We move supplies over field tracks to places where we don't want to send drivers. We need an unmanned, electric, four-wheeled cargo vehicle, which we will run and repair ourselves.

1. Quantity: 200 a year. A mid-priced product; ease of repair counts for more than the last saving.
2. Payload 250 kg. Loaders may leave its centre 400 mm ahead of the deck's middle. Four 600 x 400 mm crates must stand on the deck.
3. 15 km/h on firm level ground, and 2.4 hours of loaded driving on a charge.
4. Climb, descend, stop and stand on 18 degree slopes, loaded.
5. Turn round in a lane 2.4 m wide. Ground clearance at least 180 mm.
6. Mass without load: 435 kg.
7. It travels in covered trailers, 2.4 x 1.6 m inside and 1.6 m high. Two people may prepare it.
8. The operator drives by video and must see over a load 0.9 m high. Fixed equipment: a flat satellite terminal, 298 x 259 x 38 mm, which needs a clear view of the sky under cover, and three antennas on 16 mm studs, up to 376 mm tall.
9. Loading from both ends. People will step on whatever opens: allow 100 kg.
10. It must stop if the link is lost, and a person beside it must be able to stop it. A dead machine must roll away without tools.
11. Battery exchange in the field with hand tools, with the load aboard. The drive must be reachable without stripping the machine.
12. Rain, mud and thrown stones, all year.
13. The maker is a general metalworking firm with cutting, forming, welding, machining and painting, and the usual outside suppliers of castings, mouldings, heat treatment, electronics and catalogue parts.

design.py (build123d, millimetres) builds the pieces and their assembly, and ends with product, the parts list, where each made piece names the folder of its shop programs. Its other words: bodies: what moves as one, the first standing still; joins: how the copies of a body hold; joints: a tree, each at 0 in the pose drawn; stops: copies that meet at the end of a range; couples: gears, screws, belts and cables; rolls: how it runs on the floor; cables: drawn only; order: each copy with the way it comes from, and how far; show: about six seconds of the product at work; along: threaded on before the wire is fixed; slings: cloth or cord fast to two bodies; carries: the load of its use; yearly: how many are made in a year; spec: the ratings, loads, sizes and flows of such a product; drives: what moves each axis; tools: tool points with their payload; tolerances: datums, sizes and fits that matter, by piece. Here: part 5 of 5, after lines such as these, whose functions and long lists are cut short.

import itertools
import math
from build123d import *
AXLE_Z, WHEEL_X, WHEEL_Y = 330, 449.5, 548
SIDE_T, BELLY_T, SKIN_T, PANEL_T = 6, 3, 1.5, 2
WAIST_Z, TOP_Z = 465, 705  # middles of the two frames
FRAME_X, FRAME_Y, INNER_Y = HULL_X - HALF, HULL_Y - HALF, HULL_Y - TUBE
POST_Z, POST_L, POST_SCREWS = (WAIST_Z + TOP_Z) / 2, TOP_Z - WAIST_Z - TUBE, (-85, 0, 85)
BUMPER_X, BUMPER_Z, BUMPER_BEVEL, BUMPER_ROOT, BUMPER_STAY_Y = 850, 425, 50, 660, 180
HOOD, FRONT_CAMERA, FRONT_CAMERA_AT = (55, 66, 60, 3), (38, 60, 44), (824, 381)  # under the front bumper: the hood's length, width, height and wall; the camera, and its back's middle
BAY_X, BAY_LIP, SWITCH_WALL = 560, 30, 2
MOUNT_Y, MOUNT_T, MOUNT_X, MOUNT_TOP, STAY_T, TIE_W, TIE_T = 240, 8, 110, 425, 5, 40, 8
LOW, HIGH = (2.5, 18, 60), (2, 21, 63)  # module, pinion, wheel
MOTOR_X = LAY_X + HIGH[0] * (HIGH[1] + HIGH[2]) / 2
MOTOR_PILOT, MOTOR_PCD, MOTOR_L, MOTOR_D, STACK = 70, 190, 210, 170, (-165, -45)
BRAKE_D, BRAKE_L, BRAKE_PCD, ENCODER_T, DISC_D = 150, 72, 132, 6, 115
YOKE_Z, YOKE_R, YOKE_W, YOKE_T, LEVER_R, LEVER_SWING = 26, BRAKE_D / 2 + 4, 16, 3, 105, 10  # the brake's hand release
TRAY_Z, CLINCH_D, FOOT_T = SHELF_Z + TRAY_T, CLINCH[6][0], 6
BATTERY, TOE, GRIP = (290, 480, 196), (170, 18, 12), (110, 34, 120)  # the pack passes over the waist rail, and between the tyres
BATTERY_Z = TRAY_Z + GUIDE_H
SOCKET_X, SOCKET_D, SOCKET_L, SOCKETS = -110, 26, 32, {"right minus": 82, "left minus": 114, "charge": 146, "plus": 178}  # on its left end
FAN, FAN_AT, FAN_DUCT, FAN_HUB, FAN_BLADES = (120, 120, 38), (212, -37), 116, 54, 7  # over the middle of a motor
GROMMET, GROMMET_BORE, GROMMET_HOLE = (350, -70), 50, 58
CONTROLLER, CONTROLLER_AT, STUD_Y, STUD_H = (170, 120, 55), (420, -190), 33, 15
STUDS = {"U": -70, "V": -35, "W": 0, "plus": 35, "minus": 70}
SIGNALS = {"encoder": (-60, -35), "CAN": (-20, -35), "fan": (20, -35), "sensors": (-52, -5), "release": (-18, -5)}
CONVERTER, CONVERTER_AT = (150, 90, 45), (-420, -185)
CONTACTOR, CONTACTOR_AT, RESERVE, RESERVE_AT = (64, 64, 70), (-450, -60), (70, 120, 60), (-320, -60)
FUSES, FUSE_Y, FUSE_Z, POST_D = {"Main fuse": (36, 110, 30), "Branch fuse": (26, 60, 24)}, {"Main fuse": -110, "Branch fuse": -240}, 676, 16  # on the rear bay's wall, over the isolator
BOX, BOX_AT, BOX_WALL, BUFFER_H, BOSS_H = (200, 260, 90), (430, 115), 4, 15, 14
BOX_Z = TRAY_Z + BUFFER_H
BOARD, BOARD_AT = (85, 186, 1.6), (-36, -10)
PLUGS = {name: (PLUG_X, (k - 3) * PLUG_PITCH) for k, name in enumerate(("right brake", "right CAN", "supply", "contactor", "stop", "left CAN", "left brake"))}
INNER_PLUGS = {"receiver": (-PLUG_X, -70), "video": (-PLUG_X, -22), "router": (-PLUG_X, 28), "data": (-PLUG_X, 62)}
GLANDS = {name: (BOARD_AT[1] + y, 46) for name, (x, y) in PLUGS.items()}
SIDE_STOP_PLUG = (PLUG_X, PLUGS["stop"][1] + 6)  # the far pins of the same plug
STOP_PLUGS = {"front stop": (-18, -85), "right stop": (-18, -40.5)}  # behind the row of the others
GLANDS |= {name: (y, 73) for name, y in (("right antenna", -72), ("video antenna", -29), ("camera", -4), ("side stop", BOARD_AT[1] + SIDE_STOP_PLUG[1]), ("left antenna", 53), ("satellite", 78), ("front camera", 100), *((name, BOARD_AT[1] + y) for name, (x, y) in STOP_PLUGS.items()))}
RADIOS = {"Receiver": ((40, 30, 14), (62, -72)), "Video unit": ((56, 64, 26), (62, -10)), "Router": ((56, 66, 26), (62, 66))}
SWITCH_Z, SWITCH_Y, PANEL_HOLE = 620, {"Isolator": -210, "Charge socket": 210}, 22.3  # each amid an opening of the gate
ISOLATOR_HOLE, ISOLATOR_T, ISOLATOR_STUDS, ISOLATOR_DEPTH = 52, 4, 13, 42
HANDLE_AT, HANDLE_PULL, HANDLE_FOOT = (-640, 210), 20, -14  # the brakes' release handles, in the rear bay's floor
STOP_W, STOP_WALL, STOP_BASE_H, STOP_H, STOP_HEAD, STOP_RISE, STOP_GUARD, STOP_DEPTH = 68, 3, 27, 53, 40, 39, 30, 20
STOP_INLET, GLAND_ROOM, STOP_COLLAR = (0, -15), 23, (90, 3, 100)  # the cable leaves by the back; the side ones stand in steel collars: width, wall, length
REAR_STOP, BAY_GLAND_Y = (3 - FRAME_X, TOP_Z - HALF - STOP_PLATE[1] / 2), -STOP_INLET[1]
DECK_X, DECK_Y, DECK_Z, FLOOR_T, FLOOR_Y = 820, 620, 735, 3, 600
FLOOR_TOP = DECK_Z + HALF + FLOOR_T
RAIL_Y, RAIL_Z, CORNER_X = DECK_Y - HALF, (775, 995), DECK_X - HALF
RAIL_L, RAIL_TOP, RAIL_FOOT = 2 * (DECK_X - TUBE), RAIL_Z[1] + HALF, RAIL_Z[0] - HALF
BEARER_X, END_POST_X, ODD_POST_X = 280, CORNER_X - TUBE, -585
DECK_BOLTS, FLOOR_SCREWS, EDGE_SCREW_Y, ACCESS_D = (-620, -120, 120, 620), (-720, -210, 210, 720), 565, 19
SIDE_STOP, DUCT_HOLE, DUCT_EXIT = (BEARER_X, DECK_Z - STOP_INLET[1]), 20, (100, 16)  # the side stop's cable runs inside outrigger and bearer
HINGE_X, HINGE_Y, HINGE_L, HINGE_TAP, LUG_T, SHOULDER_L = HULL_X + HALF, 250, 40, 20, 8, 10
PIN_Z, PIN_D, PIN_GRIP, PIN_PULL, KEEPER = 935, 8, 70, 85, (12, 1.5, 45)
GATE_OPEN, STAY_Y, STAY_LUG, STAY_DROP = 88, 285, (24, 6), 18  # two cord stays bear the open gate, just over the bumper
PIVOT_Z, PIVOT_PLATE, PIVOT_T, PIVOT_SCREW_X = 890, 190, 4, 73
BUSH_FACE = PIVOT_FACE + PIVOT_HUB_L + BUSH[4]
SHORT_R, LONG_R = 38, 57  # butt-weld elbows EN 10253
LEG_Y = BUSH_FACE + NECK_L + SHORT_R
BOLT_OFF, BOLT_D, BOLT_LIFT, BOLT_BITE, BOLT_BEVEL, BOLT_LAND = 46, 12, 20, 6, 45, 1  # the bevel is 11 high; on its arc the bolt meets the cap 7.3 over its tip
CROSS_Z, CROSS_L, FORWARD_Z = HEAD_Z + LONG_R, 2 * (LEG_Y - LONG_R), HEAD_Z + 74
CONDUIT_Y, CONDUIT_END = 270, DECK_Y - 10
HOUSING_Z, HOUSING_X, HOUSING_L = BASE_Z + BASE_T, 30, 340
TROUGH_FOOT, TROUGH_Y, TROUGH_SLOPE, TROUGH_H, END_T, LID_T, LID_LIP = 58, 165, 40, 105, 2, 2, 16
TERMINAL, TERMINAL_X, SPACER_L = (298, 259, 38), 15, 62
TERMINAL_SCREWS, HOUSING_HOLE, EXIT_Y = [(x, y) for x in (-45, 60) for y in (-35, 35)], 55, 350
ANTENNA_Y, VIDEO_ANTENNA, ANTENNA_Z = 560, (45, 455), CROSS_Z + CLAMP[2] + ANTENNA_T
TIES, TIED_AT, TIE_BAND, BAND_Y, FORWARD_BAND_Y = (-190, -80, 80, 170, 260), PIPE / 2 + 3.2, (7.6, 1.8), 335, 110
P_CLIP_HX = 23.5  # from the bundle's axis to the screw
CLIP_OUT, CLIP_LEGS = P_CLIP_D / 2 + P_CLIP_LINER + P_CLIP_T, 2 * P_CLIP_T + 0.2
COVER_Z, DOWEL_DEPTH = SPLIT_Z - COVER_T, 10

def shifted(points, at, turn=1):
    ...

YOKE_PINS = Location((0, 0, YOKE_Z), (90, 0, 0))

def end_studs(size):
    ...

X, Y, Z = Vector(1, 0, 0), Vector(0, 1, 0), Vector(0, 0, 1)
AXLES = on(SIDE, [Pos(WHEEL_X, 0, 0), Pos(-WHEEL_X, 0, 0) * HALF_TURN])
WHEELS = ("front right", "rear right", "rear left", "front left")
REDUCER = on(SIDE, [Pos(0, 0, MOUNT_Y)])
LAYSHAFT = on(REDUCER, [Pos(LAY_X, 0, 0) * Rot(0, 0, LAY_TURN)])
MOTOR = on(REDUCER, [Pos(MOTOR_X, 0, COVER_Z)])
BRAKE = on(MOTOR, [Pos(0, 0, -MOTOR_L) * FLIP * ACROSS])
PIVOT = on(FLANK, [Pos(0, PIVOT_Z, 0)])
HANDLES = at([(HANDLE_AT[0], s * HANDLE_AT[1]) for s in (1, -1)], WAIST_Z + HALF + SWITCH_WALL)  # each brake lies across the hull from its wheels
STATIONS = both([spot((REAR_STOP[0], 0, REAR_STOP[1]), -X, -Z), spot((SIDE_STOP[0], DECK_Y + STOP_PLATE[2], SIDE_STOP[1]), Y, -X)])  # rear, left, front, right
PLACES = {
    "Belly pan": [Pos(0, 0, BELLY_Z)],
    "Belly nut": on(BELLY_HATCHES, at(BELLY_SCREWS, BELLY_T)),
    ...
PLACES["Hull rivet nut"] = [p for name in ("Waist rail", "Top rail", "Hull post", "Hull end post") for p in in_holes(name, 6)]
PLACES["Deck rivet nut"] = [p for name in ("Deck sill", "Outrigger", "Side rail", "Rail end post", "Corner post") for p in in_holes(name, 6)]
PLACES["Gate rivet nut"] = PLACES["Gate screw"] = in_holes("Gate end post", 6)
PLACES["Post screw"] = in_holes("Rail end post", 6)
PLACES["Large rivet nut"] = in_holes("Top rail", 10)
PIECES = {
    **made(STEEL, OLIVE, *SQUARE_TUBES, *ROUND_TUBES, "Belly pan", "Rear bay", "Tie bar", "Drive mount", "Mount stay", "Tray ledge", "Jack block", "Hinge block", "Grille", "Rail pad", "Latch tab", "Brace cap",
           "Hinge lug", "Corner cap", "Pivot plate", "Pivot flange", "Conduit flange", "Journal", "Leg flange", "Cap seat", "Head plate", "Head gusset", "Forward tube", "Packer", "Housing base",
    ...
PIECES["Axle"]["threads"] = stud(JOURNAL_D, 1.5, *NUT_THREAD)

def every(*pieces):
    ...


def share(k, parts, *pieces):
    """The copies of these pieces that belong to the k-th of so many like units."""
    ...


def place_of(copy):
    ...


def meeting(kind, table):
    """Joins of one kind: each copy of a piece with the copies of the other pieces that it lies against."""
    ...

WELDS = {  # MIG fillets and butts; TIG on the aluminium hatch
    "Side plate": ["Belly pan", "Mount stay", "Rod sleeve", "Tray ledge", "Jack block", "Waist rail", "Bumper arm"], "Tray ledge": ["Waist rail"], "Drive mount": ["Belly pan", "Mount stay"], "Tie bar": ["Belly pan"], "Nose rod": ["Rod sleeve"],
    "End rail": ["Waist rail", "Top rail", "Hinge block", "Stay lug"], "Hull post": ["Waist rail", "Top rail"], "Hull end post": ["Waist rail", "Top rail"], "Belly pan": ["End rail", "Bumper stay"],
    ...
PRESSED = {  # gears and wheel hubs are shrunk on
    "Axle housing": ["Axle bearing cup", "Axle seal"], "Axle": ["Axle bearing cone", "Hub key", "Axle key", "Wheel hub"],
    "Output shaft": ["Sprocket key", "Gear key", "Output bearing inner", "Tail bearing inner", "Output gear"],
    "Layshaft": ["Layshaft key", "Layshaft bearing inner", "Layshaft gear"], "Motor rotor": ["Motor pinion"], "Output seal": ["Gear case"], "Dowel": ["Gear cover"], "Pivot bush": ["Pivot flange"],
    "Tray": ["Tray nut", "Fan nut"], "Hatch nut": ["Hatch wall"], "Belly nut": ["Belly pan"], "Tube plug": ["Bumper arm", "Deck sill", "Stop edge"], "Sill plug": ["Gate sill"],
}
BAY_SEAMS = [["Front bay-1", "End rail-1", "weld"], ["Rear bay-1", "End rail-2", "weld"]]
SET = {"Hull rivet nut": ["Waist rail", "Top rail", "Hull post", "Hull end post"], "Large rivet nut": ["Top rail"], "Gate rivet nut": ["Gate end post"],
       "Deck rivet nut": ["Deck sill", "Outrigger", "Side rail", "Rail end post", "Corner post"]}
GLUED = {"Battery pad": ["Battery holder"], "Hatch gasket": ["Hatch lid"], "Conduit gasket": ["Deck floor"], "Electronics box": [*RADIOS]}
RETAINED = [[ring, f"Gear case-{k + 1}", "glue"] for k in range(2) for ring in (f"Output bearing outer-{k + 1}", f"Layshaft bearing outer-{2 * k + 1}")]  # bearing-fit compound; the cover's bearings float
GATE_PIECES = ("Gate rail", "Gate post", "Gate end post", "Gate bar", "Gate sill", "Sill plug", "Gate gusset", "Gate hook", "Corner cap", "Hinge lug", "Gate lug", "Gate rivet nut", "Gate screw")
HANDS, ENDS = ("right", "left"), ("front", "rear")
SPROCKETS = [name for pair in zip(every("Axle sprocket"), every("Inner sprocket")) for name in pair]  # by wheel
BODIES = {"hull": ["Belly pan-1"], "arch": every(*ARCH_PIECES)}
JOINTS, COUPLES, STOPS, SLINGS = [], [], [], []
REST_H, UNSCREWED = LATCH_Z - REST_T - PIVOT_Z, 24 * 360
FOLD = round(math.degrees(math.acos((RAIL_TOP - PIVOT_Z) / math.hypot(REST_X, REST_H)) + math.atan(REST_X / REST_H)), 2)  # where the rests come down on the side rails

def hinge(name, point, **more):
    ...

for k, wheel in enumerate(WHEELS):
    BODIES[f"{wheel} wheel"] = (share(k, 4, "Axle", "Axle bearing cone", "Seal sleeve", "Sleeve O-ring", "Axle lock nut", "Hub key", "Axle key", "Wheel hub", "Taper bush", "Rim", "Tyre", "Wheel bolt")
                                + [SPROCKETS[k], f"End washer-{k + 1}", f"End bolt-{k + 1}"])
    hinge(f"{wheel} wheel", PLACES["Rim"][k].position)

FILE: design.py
for k, hand in enumerate(HANDS):
    front, rear = (WHEELS.index(f"{end} {hand}") + 1 for end in ENDS)
    BODIES[f"{hand} output"] = (share(k, 2, "Output shaft", "Output gear", "Gear key", "Output bearing inner", "Tail bearing inner", "Drive sprocket", "Sprocket key")
                                + [f"End washer-{k + 5}", f"End bolt-{k + 5}"])
    BODIES[f"{hand} layshaft"] = share(k, 2, "Layshaft", "Layshaft gear", "Layshaft key", "Layshaft bearing inner")
    BODIES[f"{hand} rotor"] = share(k, 2, "Motor rotor", "Motor pinion", "Pinion washer", "Pinion screw", "Brake disc")
    BODIES[f"{hand} latch"] = [f"Latch bolt-{k + 1}"]
    for name, frames in (("output", REDUCER), ("layshaft", LAYSHAFT), ("rotor", MOTOR)):
        hinge(f"{hand} {name}", frames[k].position)
    JOINTS.append({"name": f"{hand} latch", "type": "slide", "on": "arch", "moves": f"{hand} latch", "at": list(PLACES["Latch bolt"][k].position), "axis": [0, 0, 1], "range": [0, BOLT_LIFT],
                   "holds_by": [f"Latch bolt-{k + 1}", f"Latch case-{k + 1}"]})
    STOPS += [{"joint": f"{hand} latch", "at": lift, "between": [f"Latch bolt-{k + 1}", f"Latch case-{k + 1}"]} for lift in (0, BOLT_LIFT)]
    COUPLES += [{"follows": f"{hand} output", "drive": f"front {hand} wheel", "between": [f"Drive sprocket-{k + 1}", SPROCKETS[front - 1]], "belt": f"Chain-{front}"},
                {"follows": f"rear {hand} wheel", "drive": f"{hand} output", "between": [SPROCKETS[rear - 1], f"Drive sprocket-{k + 1}"], "belt": f"Chain-{rear}"},
                {"follows": f"{hand} layshaft", "drive": f"{hand} output", "ratio": -LOW[2] / LOW[1], "between": [f"Layshaft-{k + 1}", f"Output gear-{k + 1}"]},
                {"follows": f"{hand} rotor", "drive": f"{hand} layshaft", "ratio": -HIGH[2] / HIGH[1], "between": [f"Motor pinion-{k + 1}", f"Layshaft gear-{k + 1}"]}]
for k, bolt in enumerate(every("Flange bolt")):
    BODIES[f"arch bolt {k + 1}"] = [bolt]
    JOINTS.append({"name": f"arch bolt {k + 1}", "type": "screw", "on": "hull", "moves": f"arch bolt {k + 1}", "at": list(place_of(bolt).position), "axis": [0, 0, 1], "pitch": 1.25, "range": [0, UNSCREWED], "comes_out": True})
# The arch stands bolted to its braces; the latches hold it while the bolts go in. For transport two people lower it rearward, and strap it to the rails.
JOINTS.insert(0, {"name": "arch", "type": "hinge", "on": "hull", "moves": "arch", "at": [0, 0, PIVOT_Z], "axis": [0, 1, 0], "range": [-FOLD, 0],
                  "after": {joint["name"]: joint["range"][1] for joint in JOINTS if "range" in joint}, "holds_by": ["Latch bolt-1", "Brace cap-1"]})
STOPS += [{"joint": "arch", "at": -FOLD, "between": ["Arch rest-1", "Side rail-3"]}, {"joint": "arch", "at": 0, "between": ["Arch rest-1", "Brace cap-1"]}]
for k, end in enumerate(ENDS):
    way, pins = 1 - 2 * k, {f"{end} gate pin {n + 1}": pin for n, pin in enumerate(share(k, 2, "Gate pin"))}
    BODIES[f"{end} gate"] = share(k, 2, *GATE_PIECES)
    for name, pin in pins.items():
        BODIES[name] = [pin]
        JOINTS.append({"name": name, "type": "slide", "on": "hull", "moves": name, "at": list(place_of(pin).position), "axis": list(Plane(place_of(pin)).z_dir), "range": [0, PIN_PULL], "loose": True})
    hinge(f"{end} gate", (way * HINGE_X, 0, WAIST_Z), axis=[0, way, 0], range=[0, GATE_OPEN], after={name: PIN_PULL for name in pins}, holds_by=[f"Gate pin-{2 * k + 1}", f"Gate end post-{2 * k + 1}"])
    STOPS.append({"joint": f"{end} gate", "at": 0, "between": [f"Corner cap-{2 * k + 1}", f"Corner post-{2 * k + 1}"]})
    SLINGS += [[stay, "hull", f"{end} gate"] for stay in share(k, 2, "Gate stay")]  # 100 kg stepping on the open gate's edge pulls each with 3.5 kN
RELEASED = {joint["name"]: joint["range"][1] for joint in JOINTS if joint["type"] != "hinge"}  # arch bolts out, latches lifted, gate pins drawn
for k, hand in enumerate(HANDS):  # with both handles pulled and turned, the dead vehicle can be pushed or towed
    handle, case, lever = (f"{piece}-{k + 1}" for piece in ("Release handle", "Release case", "Brake lever"))
    BODIES[f"{hand} release"], BODIES[f"{hand} brake lever"] = [handle], [lever]
    JOINTS.append({"name": f"{hand} release", "type": "slide", "on": "hull", "moves": f"{hand} release", "at": list(HANDLES[k].position), "axis": [0, 0, 1], "range": [0, HANDLE_PULL], "holds_by": [handle, case]})
    hinge(f"{hand} brake lever", (BRAKE[k] * YOKE_PINS).position, axis=list(Plane(BRAKE[k]).y_dir), range=[0, LEVER_SWING])
    STOPS += [{"joint": f"{hand} release", "at": pull, "between": [handle, case]} for pull in (0, HANDLE_PULL)]
    COUPLES.append({"follows": f"{hand} brake lever", "drive": f"{hand} release", "ratio": LEVER_SWING / HANDLE_PULL, "cable": True})


def put(names, way, travel=60):
    return [{"put": names, "from": [round(v, 6) for v in way], "travel": travel}]


def one_by_one(names, way, travel=60):
    return [step for name in names for step in put([name], way, travel)]


def fit(names, travel=40, way=Z, approach=None):
    """Each copy comes in along an axis of its own, after an approach if that is shut in; those that come the same way share a step."""
    steps = {}
    for name in names:
        steps.setdefault(tuple(round(v, 6) + 0 for v in Plane(place_of(name)).from_local_coords(way) - place_of(name).position), []).append(name)
    if approach:
        return [{"put": group, "path": [[v * travel for v in direction], list(approach)]} for direction, group in steps.items()]
    return [step for direction, group in steps.items() for step in put(group, direction, travel)]


def group(name, steps, way, travel):
    return [{"group": name, "steps": steps}, *put([f"@{name}"], way, travel)]


def hull_steps():
    return [*put(every("Belly pan"), Z), *fit(every("Belly nut")), *fit(every("Side plate")), *put(every("Tie bar"), Z, 260), *put(every("Drive mount"), Z, 260), *put(every("Mount stay"), Z),
            *put(every("Rod sleeve"), -Z), *put(every("Nose rod"), -Y, 700), *fit(every("Jack block", "Tray ledge")), *put(every("Waist rail"), Z), *put(every("End rail")[:2], Z),
            *(step for piece in ("Bumper stay", "Bumper arm", "Bumper corner", "Bumper bar", "Camera hood") for step in put(every(piece), -Z)), *put(every("Hinge block"), Z),
            *put(every("Front bay", "Rear bay"), Z), *put(every("Hull post", "Hull end post"), Z, 300), *put(every("Top rail"), Z, 80), *put(every("End rail")[2:], Z, 80), *put(["Stop plate-1", "Stop plate-3"], -Z),
            *put(every("Stay lug")[:2], X), *put(every("Stay lug")[2:], -X), *fit(every("Hull rivet nut", "Large rivet nut")), *fit(every("Tube plug")[:4], 20)]


def axle_steps(k):
    mine, out = lambda *pieces: share(k, 4, *pieces), Plane(AXLES[k]).z_dir
    cups, cones, seals = mine("Axle bearing cup"), mine("Axle bearing cone"), mine("Axle seal")
    unit_steps = [*put(mine("Axle housing"), out), *put(mine("Axle flange"), -out), *put([cups[0], cones[0]], -out), *put([cups[1], cones[1]], out), *put(seals[:1], -out), *put(seals[1:], out),
                  *fit(mine("Grease nipple"), 20), *put(mine("Axle"), out, 290), *put(mine("Sleeve O-ring"), -out, 90), *put(mine("Seal sleeve"), -out, 90), *put(mine("Axle lock nut"), -out, 80),
                  *fit(mine("Hub key", "Axle key"), 20), *put(mine("Wheel hub"), out, 80),
                  *fit([f"End washer-{k + 1}"]), *fit([f"End bolt-{k + 1}"])]
    return [*group(f"{WHEELS[k]} axle", unit_steps, out, 120), *fit(mine("Housing bolt"), 70, approach=Z * 520), *fit(mine("Housing washer")), *fit(mine("Housing nut")),
            *group(f"{WHEELS[k]} jack", [*fit(mine("Jack screw")), *fit(mine("Jack nut"), 100, -Z)], Plane(PLACES["Jack screw"][k]).z_dir, 90),
            *put([SPROCKETS[k]], -out), *put(mine("Taper bush"), -out)]


def drive_steps(k):
    mine, out = lambda *pieces: share(k, 2, *pieces), Plane(REDUCER[k]).z_dir
    lay = [list(pair) for pair in zip(mine("Layshaft bearing outer"), mine("Layshaft bearing inner"))]
    motor = [*put(mine("Motor case", "Motor stator", "Motor winding", "Motor front bearing", "Motor rear bearing", "Motor rotor"), out),
             *put(mine("Motor pinion"), out), *fit(mine("Pinion washer")), *fit(mine("Pinion screw")), *put(mine("Brake body", "Brake lever", "Brake disc"), -out, 80), *fit(mine("Encoder")), *fit(mine("Brake screw"), 100)]
    # The bearings are pressed on by their inner rings; both shafts then slide into the case in mesh, and the cover slides over them.
    layshaft = [*put(mine("Layshaft"), out), *fit(mine("Layshaft key")), *put(mine("Layshaft gear"), -out), *put(lay[1], -out), *put(lay[0], out)]
    train = [*put(mine("Output shaft"), out), *fit(mine("Gear key")), *put(mine("Output gear"), -out, 90), *put(mine("Tail bearing outer", "Tail bearing inner"), -out),
             *put(mine("Output bearing outer", "Output bearing inner"), out, 100), *group(f"{HANDS[k]} layshaft set", layshaft, Plane(REDUCER[k]).x_dir, 80)]
    reducer = [*put(mine("Gear case"), out), *group(f"{HANDS[k]} gear train", train, -out, 170), *group(f"{HANDS[k]} cover", [*put(mine("Gear cover"), out), *fit(mine("Dowel"))], -out, 60),
               *fit(mine("Case screw"), 100), *put(mine("Output seal"), out, 80), *group(f"{HANDS[k]} motor", motor, -out, 60), *fit(mine("Motor screw")), *fit(mine("Filler plug"))]
    return [{"group": f"{HANDS[k]} drive", "steps": reducer}, {"put": [f"@{HANDS[k]} drive"], "path": [list(-out * 70), [0, 0, 560]]}, *fit(mine("Mount bolt")), *fit(mine("Sprocket key"), 20),
            *put(mine("Drive sprocket"), out, 90), *fit([f"End washer-{k + 5}"]), *fit([f"End bolt-{k + 5}"])]


def electric_steps():
    box = [*put(every("Electronics box"), Z), *fit(every("Gland")), *put(every("Buffer"), -Z), *put(every("Control board", *RADIOS), Z, 100), *fit(every("Board screw"), 100), *fit(every("Box lid")), *fit(every("Box screw"))]
    tray = [*put(every("Tray"), Z), *fit(every("Tray nut", "Fan nut")), *put(every("Grommet"), Z), *put(every("Battery guide"), Z), *fit(every("Guide screw")),
            *put(every("Fan frame", "Fan rotor"), Z), *fit(every("Fan screw"), 60), *group("electronics", box, Z, 60), *fit(every("Buffer screw"))]
    return [*({"put": [chain], "in_place": "wound"} for chain in every("Chain")), *put(every("Release case", "Release handle"), Z),
            {"put": every("Release nut"), "path": [[0, 0, -45], [150, 0, 0], [0, 0, 350]]},
            {"put": ["Wall gland-3"], "path": [[-250, 0, 0], [0, 0, 350]]}, *fit(["Gland nut-3"], 20),
            *put(every("Chain guard"), Z, 540), *group("equipment tray", tray, Z, 320), *fit(every("Tray washer"), 20), *fit(every("Tray screw"), 20),
            *put(every("Motor controller", "Converter", "Contactor", "Reserve"), Z, 320), *fit(every("Unit screw")), *fit(every("Loom clip", "Clip liner")), *fit(every("Clip screw")),
            *fit(every(*SWITCH_Y)), *fit(["Panel nut-1"], 55), *fit(every("Isolator screw")), *fit(every("Isolator nut")), *fit(every("Wall gland")[:2], 20), *fit(every("Gland nut")[:2], 20),
            *fit(every("Inlet louvre"), 40, approach=Z * 280), *fit(every("Louvre screw"), 20), *fit(every("Louvre nut"), 20),
            *fit(every(*FUSES), 60, approach=Z * 120), *fit(every("Fuse screw"), 60, approach=Z * 120), *fit(every("Fuse nut"), 20)]


def battery_steps():
    """The pack slides in on its guides from the left, between the tyres. To change it: the left middle panel, its plugs and the left holder's two screws; deck and wheels stay on."""
    def holder(k):
        mine, name = lambda *pieces: share(k, 2, *pieces), f"{('left', 'right')[k]} battery holder"
        return [{"group": name, "steps": [*put(mine("Battery holder"), Z), *put(mine("Battery pad"), -Z)]}, {"put": [f"@{name}"], "path": [[0, 0, 40], [0, (1 - 2 * k) * 120, 0]]}, *fit(mine("Holder screw"))]
    return [*holder(1), *put(every("Battery"), Y, 640), *holder(0)]


def closing_steps():
    return [*fit(every("Grille screen")), *fit(every("Grille")), *fit(every("Grille screw")), *fit(every("Middle panel")),
            *put(every("End panel")[:2], -Y), *put(every("End panel")[2:], Y), *fit(every("Panel screw")),
            *(step for k, name in enumerate(("rear stop", "side stop", "front stop", "right stop")) for step in group(name, [*fit([f"Stop base-{k + 1}"]), *fit([f"Stop gland-{k + 1}"], 20)], Plane(STATIONS[k]).z_dir, 120)),
            *fit(every("Stop screw"), 110), *fit(every("Stop lid", "Stop button"), 100), *put(every("Belly cover"), -Z), *fit(every("Belly screw")),
            *put(every("Front camera"), -Z), *fit(every("Front camera screw"))]


def deck_steps():
    frame = [*put(every("Deck bearer", "Cable bearer"), Z), *put(every("Deck sill"), Z), *put(every("Outrigger"), Z), *put(every("Stop edge"), Z), *put(every("Rail pad"), Z), *put(every("Side rail")[:2], Z),
             *put(every("Rail post", "Rail end post"), Z), *put(every("Rail gusset"), Z, 250), *put(every("Rail hook", "Latch tab"), Z, 250), *put(every("Side rail")[2:], Z), *put(every("Corner post"), Z, 280), *put(every("Pin keeper"), Z, 200),
             *put(every("Brace tube")[:2], -Y), *put(every("Brace tube")[2:], Y), *put(every("Brace cap"), Z), *put(every("Cap seat"), Z), *fit(every("Cap nut")), *fit(["Stop plate-2", "Stop plate-4"], 60), *fit(every("Stop collar"), 60),
             *fit(every("Bearer grommet"), 20), *fit(every("Deck rivet nut")), *fit(every("Tube plug")[4:], 20), *fit(every("Corner shoe"), way=-Z), *fit(every("Shoe screw", "Post screw"))]
    floor = [*put(every("Deck floor"), Z), *one_by_one(every("Hatch wall"), Z, 100), *fit(every("Hatch nut")), *put(every("Conduit gasket"), Z)]
    lid = [*put(every("Hatch lid"), Z), *put(every("Hatch gasket"), -Z), *fit(every("Breather", "Hatch knob")), *fit([*every("Knob screw"), "Panel nut-2"])]
    return [*group("deck", frame, Z, 80), *group("floor", floor, X, 1650), *fit(every("Floor washer")), *fit(every("Floor screw")), *fit(every("Deck bolt"), 70), *fit(every("Floor plug")),
            *group("hatch", lid, Z, 60), *fit(every("Hatch screw"))]


def gate_steps(k):
    mine, out = lambda *pieces: share(k, 2, *pieces), X * (1 - 2 * k)
    gate = [*put(mine("Gate rail"), out), *put(mine("Gate post", "Gate end post", "Gate bar"), out), *put(mine("Gate sill"), -Z), *put(mine("Gate gusset", "Gate hook", "Hinge lug", "Gate lug"), out), *put(mine("Corner cap"), Z),
            *fit(mine("Sill plug"), 20), *fit(mine("Gate rivet nut")), *fit(mine("Gate screw"))]
    return [*group(f"{ENDS[k]} gate frame", gate, out, 120), *fit(mine("Hinge screw")), *fit(mine("Gate pin"), PIN_PULL), {"put": mine("Gate stay"), "in_place": "threaded"}]


def pivot_steps(k):
    mine, out = lambda *pieces: share(k, 2, *pieces), Plane(PIVOT[k]).z_dir
    conduit = [*put(mine("Conduit"), out), *put(mine("Conduit flange"), out), *put(mine("Conduit elbow"), -out), *put(mine("Conduit drop"), -Z)]
    leg = [*put(mine("Arch leg"), Z), *put(mine("Leg flange"), Z, 320), *put(mine("Latch sleeve"), out), *put([f"Head plate-{k + 1}"], Z), *put(mine("Head gusset"), X), *put(mine("Leg elbow"), -Z), *put(mine("Journal"), -out),
           *put(mine("Arch rest"), -Z), *fit(mine("Rest bolt")), *fit(mine("Rest washer")), *fit(mine("Flange nut"))]
    return [{"group": f"{HANDS[k]} conduit", "steps": conduit}, {"put": [f"@{HANDS[k]} conduit"], "path": [[0, 0, 24], list(-out * 40), [0, 0, 300]]}, *fit(mine("Pivot plate")), *fit(mine("Plate screw")),
            *fit(mine("Pivot flange")), *fit(mine("Pivot screw")), *fit(mine("Pivot bush")), *group(f"{HANDS[k]} leg", leg, out, 200), *fit(mine("Flange bolt")),
            {"put": mine("Latch case", "Latch bolt"), "path": [[0, 0, 40], list(-out * 80)]}, *fit(mine("Latch screw"), 70)]


def arch_steps():
    top = [*put(every("Cross tube"), Z), *put(every("Top elbow"), -Z, 100), *put(every("Head plate")[2:], -Z), *put(every("Forward tube"), Z, 100), *put(every("Packer"), Z), *put(every("Housing base"), Z)]
    housing = [*put(every("Camera trough"), Z), *fit(every("Housing front", "Housing back")), *fit(every("Camera"), 40, -Z), *fit(every("Camera screw"))]
    steps = [*group("arch top", top, Z, 60), *fit(every("Head bolt")), *(step for k, side in enumerate((-Y, Y)) for n, way in enumerate((-Y, Y)) for step in fit(share(k, 2, "Head nut")[n::2], 20, approach=way * 120)),
             *group("camera housing", housing, Z, 60), *fit(every("Tube grommet", "Housing grommet")), *put(every("Terminal spacer"), Z, 120), *put(every("Satellite terminal"), Z),
             *fit(every("Terminal screw"), 160, approach=X * 200), *put(every("Housing lid"), Z), *fit(every("Lid screw")), *fit(every("Lid nut"), 12, approach=-Z * 80), *fit(every("Pipe clamp"))]
    for k in range(2):
        aerials = [*put([f"Antenna plate-{k + 1}"], Z), *fit([f"Antenna-{k + 1}"]), *(put(every("Video antenna base", "Video antenna rod"), Z) if k else []), *fit(every("Antenna nut")[k:2 * k + 1])]
        steps += group(f"{HANDS[k]} antennas", aerials, Z, 40)
    return [*steps, *fit(every("Clamp screw"), 90), *fit(every("Clamp washer")), *fit(every("Clamp nut")), {"put": every("Cable tie", "Conduit band", "Forward band"), "in_place": "tied"}]


def wheel_steps(k):
    return [*put(share(k, 4, "Rim", "Tyre"), Plane(AXLES[k]).z_dir, 220), *fit(share(k, 4, "Wheel bolt"))]


LOOM = {"supply": (245, 8, 5.2, 612), "contactor": (252, 8.2, 0, 620), "stop": (259, 8, -5.2, 634), "left CAN": (245, -8, 2.6, 642), "left brake": (252, -8, -2.6, 650)}  # riser, place in the clip, lane


def cable(d, colour, *points, ends=None):
    """A cable along straight runs; a fourth number is that corner's radius. ends: the bodies that it is hooked to, if they move."""
    line = [Vector(*p[:3]) for p in points]
    ways = [(b - a).normalized() for a, b in zip(line, line[1:])]
    stations = [(line[0], ways[0])]
    for point, corner, before, after in zip(points[1:], line[1:], ways, ways[1:]):
        reach = (point[3] if len(point) > 3 else 3.4 * d) * math.tan(math.radians(before.get_angle(after)) / 2)
        stations += [(corner - before * reach, before), (corner + after * reach, after)]
    stations.append((line[-1], ways[-1]))
    bodies = ["arch" if p.Z > RAIL_TOP or p.Z > RAIL_FOOT and abs(p.Y) > BUSH_FACE - 10 else "hull" for p, way in stations]
    bodies = [ends[0], *bodies[1:-1], ends[1]] if ends else bodies
    return {"d": d, "finish": f"{colour} rubber", "through": [[body, [round(v, 2) for v in p], [round(v, 4) for v in way]] for body, (p, way) in zip(bodies, stations)]}


def terminal(where, size, offset, turn=1):
    return (*shifted([offset], where, turn)[0], TRAY_Z + size[2] + STUD_H)


def over(point, z):
    return (*point[:2], z)


def bridge(a, b, z):
    return [a, over(a, z), over(b, z), b]


def in_box(point, z):
    return (*shifted([point], BOX_AT)[0], BOX_Z + z)


def board_plug(plug_at):
    return in_box(shifted([plug_at], BOARD_AT)[0], BOSS_H + BOARD[2])


def radio(name, dx, dy):
    size, where = RADIOS[name]
    return in_box((where[0] + dx, where[1] + dy), BOX_WALL + size[2])


def into_box(name, lane, end=None, gap=44):
    """Down from a lane behind the box, through a gland, and onto the board's plug or a radio."""
    y, z = BOX_AT[1] + GLANDS[name][0], BOX_Z + GLANDS[name][1]
    x = BOX_AT[0] - BOX[0] / 2 - (62 if end is None else gap)
    if end is None:
        return [(x, y, lane), (x, y, z), over(board_plug(PLUGS[name]), z), board_plug(PLUGS[name])]
    return [(x, y, lane), (x, y, z), *[(BOX_AT[0] - 40, y, z)] * (end[0] > BOX_AT[0]), over(end, z), end]


def in_loom(x, dy, dz):
    """A place in the bundle that is clipped to the right-hand posts, past the battery."""
    return (x, CLIP_OUT - INNER_Y + dy, POST_Z - P_CLIP_HX + dz)


def forward(name, start):
    """From a lane in the rear of the hull, down into the loom, and up to the board's plug."""
    x, dy, dz, lane = LOOM[name]
    rear, front = in_loom(-x, dy, dz), in_loom(x, dy, dz)
    return [*start(lane), (-x, start(lane)[-1][1], lane), over(rear, lane), rear, front, over(front, lane), *into_box(name, lane)]


def down_arch(side, x, lane):
    """From the cross tube down a leg, through its pivot and the conduit."""
    return [(x, side * LEG_Y, CROSS_Z, LONG_R), (x, side * LEG_Y, PIVOT_Z, SHORT_R), (x, side * CONDUIT_Y, PIVOT_Z, LONG_R), (x, side * CONDUIT_Y, lane)]


def along_arch(side):
    """From under the housing, along the ties, and into the cross tube."""
    plan = [(HOUSING_HOLE, 3.5), (TIED_AT, 50), (TIED_AT, EXIT_Y - 75), (52, EXIT_Y - 40), (52, EXIT_Y - 2), (9, EXIT_Y - 2)]
    return [(x, side * y, CROSS_Z) for x, y in plan]


def wiring():
    controller = lambda name, turn: terminal(CONTROLLER_AT, CONTROLLER, SIGNALS.get(name) or (STUDS[name], STUD_Y), turn)
    pack = lambda name, x: (x, BATTERY[1] / 2 + SOCKET_L - SOCKET_D / 2, BATTERY_Z + SOCKETS[name])
    from_pack = lambda name, x: [pack(name, SOCKET_X - SOCKET_D / 2), pack(name, x)]
    down_to = lambda name, end: [*from_pack(name, end[0]), over(end, pack(name, 0)[2]), end]
    behind = lambda name, depth, dy=0, dz=0: (depth - BAY_X - SWITCH_WALL, SWITCH_Y[name] + dy, SWITCH_Z + dz)
    (fuse_in, fuse_out), (branch_in, branch_out) = ([(STUD_H - BAY_X, FUSE_Y[name] + y, FUSE_Z) for _, y in end_studs(size)] for name, size in FUSES.items())
    reserve_out, reserve_in = (terminal(RESERVE_AT, RESERVE, p) for p in end_studs(RESERVE))
    main_in, main_out, coil = (terminal(CONTACTOR_AT, CONTACTOR, p) for p in ((-17, 0), (17, 0), (0, 22)))
    high, low = (terminal(CONVERTER_AT, CONVERTER, (x, 0)) for x in (-55, 55))
    live, switched = (behind("Isolator", ISOLATOR_DEPTH, y) for y in (-ISOLATOR_STUDS, ISOLATOR_STUDS))
    feed = lambda pole, dz: [in_loom(controller(pole, 1)[0], 0, dz), (*over(controller(pole, 1), in_loom(0, 0, dz)[2]), 31), controller(pole, 1)]
    rear_stop, side_stop, front_stop, right_stop = ([tuple((station * Pos(*p)).position) for p in ((0, -8, STOP_H - STOP_DEPTH), (0, -8, STOP_BASE_H), (*STOP_INLET, STOP_BASE_H / 2))] for station in STATIONS)
    in_deck = [(BEARER_X, y, DECK_Z - dip) for y, dip in ((RAIL_Y - 5, 0), (EDGE_SCREW_Y + 12, 5), (EDGE_SCREW_Y - 12, 5), (EDGE_SCREW_Y - 40, 0), (DUCT_EXIT[0], 0))]  # it dips under the floor's screw
    cables = [cable(12, "red", *from_pack("plus", -450), (-450, *fuse_in[1:]), fuse_in),
              cable(12, "red", fuse_out, (-430, *fuse_out[1:]), (-430, *live[1:]), live),
              cable(12, "red", switched, (main_in[0], *switched[1:]), over(main_in, SWITCH_Z), main_in),
              cable(10, "red", *bridge(main_out, controller("plus", -1), 585)),
              cable(10, "red", main_out, over(main_out, 585), (-405, -220, 585), in_loom(-360, 0, -5), *feed("plus", -5)),
              cable(10, "black", *down_to("left minus", controller("minus", -1))),
              cable(10, "black", *from_pack("right minus", -288), in_loom(-288, 0, 5), *feed("minus", 5)),
              cable(7, "red", switched, (-490, *switched[1:]), (-490, *branch_in[1:]), branch_in),
              cable(4, "red", branch_out, (high[0], *branch_out[1:]), (high[0], branch_out[1], 545), over(high, 545), high),
              cable(4, "black", *bridge(controller("minus", -1), high, 560)),
              cable(8, "orange", *from_pack("charge", -430), behind("Charge socket", 85), behind("Charge socket", 35)),
              cable(5, "grey", *bridge(low, reserve_in, 555)),
              cable(5, "grey", *forward("supply", lambda z: [reserve_out, over(reserve_out, z)])),
              cable(5, "grey", *forward("contactor", lambda z: [coil, over(coil, z), (-380, -5, z)])),
              cable(5, "yellow", *forward("stop", lambda z: [*rear_stop, (-430, BAY_GLAND_Y, REAR_STOP[1]), (-370, RESERVE_AT[1], z)])),
              cable(5, "yellow", *side_stop, *in_deck, (100, DUCT_EXIT[0], DECK_Z), (100, DUCT_EXIT[0], 686), *into_box("side stop", 686, board_plug(SIDE_STOP_PLUG))),
              cable(5, "yellow", *right_stop, *[(-x, -y, z) for x, y, z in in_deck], (-100, -DUCT_EXIT[0], DECK_Z), (-100, -DUCT_EXIT[0], 686), *into_box("right stop", 686, board_plug(STOP_PLUGS["right stop"]))),
              cable(5, "yellow", *front_stop, (430, -BAY_GLAND_Y, REAR_STOP[1]), *into_box("front stop", REAR_STOP[1], board_plug(STOP_PLUGS["front stop"]), 37)),
              cable(5, "black", (FRONT_CAMERA_AT[0], 0, FRONT_CAMERA_AT[1]), (803, 0, FRONT_CAMERA_AT[1]), (803, 0, BUMPER_Z), (400, 0, BUMPER_Z), (GROMMET[0], GROMMET[1] + 19, BUMPER_Z), (GROMMET[0], GROMMET[1] + 19, 625),
                    (400, BOX_AT[1] + GLANDS["front camera"][0], 625), *into_box("front camera", 625, radio("Router", 10, 26)))]
    for hand, turn in zip(HANDS, (1, -1)):
        mine = lambda *points: [(turn * x, turn * y, z) for x, y, z in points]
        face, (gx, gy) = -MOUNT_Y - COVER_Z, GROMMET
        for n, (phase, colour) in enumerate(zip("UVW", ("yellow", "green", "blue"))):
            y, top = face + 67 + 12 * (n - 1), controller(phase, turn)
            cables.append(cable(10, colour, *mine((MOTOR_X + 112, y, AXLE_Z), (gx, y, AXLE_Z), (gx, y, 572 + 13 * n)), over(top, 572 + 13 * n), top))
        rise = lambda x, y, dx, dy, z: mine((x, y, AXLE_Z), (gx + dx, y, AXLE_Z), (gx + dx, gy + dy, AXLE_Z + 60), (gx + dx, gy + dy, z))
        brake = lambda z: rise(MOTOR_X + BRAKE_D / 2, face + MOTOR_L + 50, -12, 14, z)
        bus = lambda z: [controller("CAN", turn), over(controller("CAN", turn), z)]
        to_board = lambda name, start, lane: [*start(lane), *into_box(name, lane)] if turn > 0 else forward(name, start)
        cables += [cable(5, "grey", *to_board(f"{hand} brake", brake, 575)), cable(5, "violet", *to_board(f"{hand} CAN", bus, 606)),
                   cable(5, "black", *rise(MOTOR_X + 30, face + MOTOR_L + BRAKE_L + 12, -20, 0, 550), *mine((gx - 20, -185, 550)), over(controller("encoder", turn), 550), controller("encoder", turn))]
        for name, colour, lead in (("sensors", "white", rise(MOTOR_X + 112, face + 91, 16, 0, 545)),
                                   ("release", "brown", rise(MOTOR_X + BRAKE_D / 2, face + MOTOR_L + 14, 12, 14, 545) + mine((CONTROLLER_AT[0] + SIGNALS["release"][0], gy + 14, 545)))):
            cables.append(cable(5, colour, *lead, over(controller(name, turn), 545), controller(name, turn)))
        fan, lever_z, handle = controller("fan", turn), AXLE_Z + LEVER_R, (HANDLE_AT[0], turn * HANDLE_AT[1])
        cables += [cable(4, "black", *mine((FAN_AT[0] + 40, FAN_AT[1] - FAN[1] / 2, TRAY_Z + 4), (FAN_AT[0] + 40, -262, TRAY_Z + 4), (turn * fan[0], -262, TRAY_Z + 4), (turn * fan[0], -262, 540)), over(fan, 540), fan),
                   cable(5, "black", *mine((MOTOR_X, face + MOTOR_L + YOKE_Z + 2.5, lever_z)), (turn * MOTOR_X, handle[1], lever_z, 60), (-420, handle[1], lever_z, 100), (-530, handle[1], 385, 100), (*handle, 385, 55),
                         (*handle, HANDLES[0].position.Z + HANDLE_FOOT), ends=(f"{hand} brake lever", f"{hand} release"))]
    foot, video = ANTENNA_Z - 14, VIDEO_ANTENNA
    cables += [cable(5, "black", (0, -ANTENNA_Y, foot), (0, -ANTENNA_Y, CROSS_Z), *down_arch(-1, -9, 695), *into_box("right antenna", 695, radio("Receiver", 0, 0))),
               cable(5, "black", (0, ANTENNA_Y, foot), (0, ANTENNA_Y, CROSS_Z), *down_arch(1, -7.5, 703), *into_box("left antenna", 703, radio("Router", 10, -13))),
               cable(5, "black", (*video, foot), (*video, CROSS_Z - 25), (66, video[1] - 30, CROSS_Z - 25), (66, EXIT_Y, CROSS_Z - 6), (-13, EXIT_Y, CROSS_Z - 6), *down_arch(1, -13, 695),
                     *into_box("video antenna", 695, radio("Video unit", 10, -19))),
               cable(6, "black", (HOUSING_X + HOUSING_L / 2 - END_T - 28, -3.5, HOUSING_Z + 35), (HOUSING_HOLE, -3.5, HOUSING_Z + 35), *along_arch(-1), *down_arch(-1, 9, 703), *into_box("camera", 703, radio("Router", 16, -26))),
               cable(6, "black", (HOUSING_HOLE, 3.5, HOUSING_Z + SKIN_T + SPACER_L), *along_arch(1), *down_arch(1, 9, 711), *into_box("satellite", 711, radio("Router", 10, 12))),
               cable(3, "blue", *bridge(radio("Video unit", -2, 24), radio("Router", -2, -28), BOX_Z + 48))]
    for plug_name, name, dy in (("receiver", "Receiver", -6), ("video", "Video unit", -22), ("router", "Router", -24), ("data", "Router", 0)):
        x, y = INNER_PLUGS[plug_name]
        cables += [cable(2, colour, *bridge(board_plug((x, y + side)), radio(name, -14, dy + side), BOX_Z + 48)) for colour, side in (("red", 1.25), ("black", -1.25))]
    return cables


product = {
    "name": "Unmanned four-wheeled cargo ground vehicle",
    "yearly": 200,
    "pieces": PIECES,
    "bodies": BODIES,
    "joins": (meeting("weld", WELDS) + BAY_SEAMS + meeting("press", PRESSED) + meeting("crimp", SET) + meeting("glue", GLUED) + RETAINED
              + meeting("clamp", {"Pipe clamp": ["Cross tube"], "Taper bush": ["Axle", "Axle sprocket", "Inner sprocket"]}) + meeting("linked", {"Gate stay": ["Stay lug", "Gate lug"]})
              + meeting("tie", {"Cable tie": ["Cross tube"], "Conduit band": ["Conduit"], "Forward band": ["Forward tube"]})),
    "joints": JOINTS,
    "stops": STOPS,
    "slings": SLINGS,
    "couples": COUPLES,
    "rolls": {"along": [1, 0, 0], "wheels": [[f"{wheel} wheel", f"Tyre-{k + 1}"] for k, wheel in enumerate(WHEELS)]},
    "drives": [{"joint": f"front {hand} wheel", "by": [f"Motor stator-{k + 1}", f"Motor rotor-{k + 1}"], "rated": 326, "peak": 815, "speed": 813, "brake": True} for k, hand in enumerate(HANDS)],
    "tools": [{"on": "Deck floor-1", "at": [400, 0, FLOOR_TOP], "payload_kg": 250}],
    "carries": [{"on": ["Deck floor-1"], "newtons": 2450}],

    # 51.8 V, 215 A lasting and 300 A for 30 s: battery > 225 A fuse > isolator > contactor, on 35 mm2. From there, and back to the battery, each motor controller has 25 mm2, and is set to draw
    #   150 A at most; it gives its motor's three phases 120 A lasting and 300 A peak, on 25 mm2, and feeds its fan. Air runs from the rear bay's louvre over controllers and pack, down on the motors, and out by the grilles.
    # Both fuses are changed in the rear bay, with the gate open.
    # 24 V, 6 A: isolator's output stud > 15 A branch fuse > converter > reserve > "supply" > control board. Through the four stop stations in series ("stop", "side stop", "front stop", "right stop") it feeds the contactor's coil and
    #   the brakes' first stages (1.25 A each), which the board switches: an open loop drops the contactor and lets these close, at once, since the coils discharge into suppressor diodes.
    #   The second stages (0.6 A each, in the same four-core leads) are fed ahead of the loop, and the board drops them 3 s later. If the pack fails, the board sees the supply sag and
    #   does the same on the reserve, which gives the 245 J that it takes. 500 ms after the last command the board ramps the motors down, and then does the same.
    # Three leads run from each drive to its controller: "encoder"; "sensors" for Hall sensors and winding thermistor, by which it cuts the current back; "release" for the brake's release switch,
    #   which opens as the lever lifts. While either is open, neither side gives torque. The controllers take their commands over CAN from the board.
    # 24 V from the board feeds the video unit (black antenna) and the router (left antenna); 5 V feeds the receiver (right antenna).
    # The router feeds both cameras and the satellite terminal over their Ethernet leads, and passes the video on to the terminal and to the video unit.
    # The charge socket goes to the battery's own charge port.
    # A cable of several cores is drawn as one; lugs, the braided sleeves in the arch and the deck's tubes, and the in-line plugs under the hatch at which the deck's seven cables part, are left off
    "cables": wiring(),
    "order": [*hull_steps(), *(step for k in range(4) for step in axle_steps(k)), *drive_steps(0), *drive_steps(1), *electric_steps(), *battery_steps(), *deck_steps(), *pivot_steps(0), *pivot_steps(1), *arch_steps(),
              *gate_steps(0), *gate_steps(1), *closing_steps(), *(step for k in range(4) for step in wheel_steps(k))],
    "show": [{"move": {"roll": 1200}, "seconds": 1.8}, {"move": {"roll": 0}, "seconds": 1.4}, {"move": RELEASED, "seconds": 0.4},
             {"move": {"front gate": GATE_OPEN, "rear gate": GATE_OPEN, "arch": -FOLD}, "seconds": 1.4}, {"move": {"front gate": 0, "rear gate": 0, "arch": 0}, "seconds": 1.2},
             {"move": dict.fromkeys(RELEASED, 0), "seconds": 0.4}],
    "tolerances": {"together": [["Corner post", "Gate end post"]]},  # pin holes, with the gate hung and shut
    "spec": {"size": [1700, 1420, None], "grams": 435000, "volts": 52, "watts": 2400, "run_hours": 2.4, "use": "vehicle, outdoor"},
}
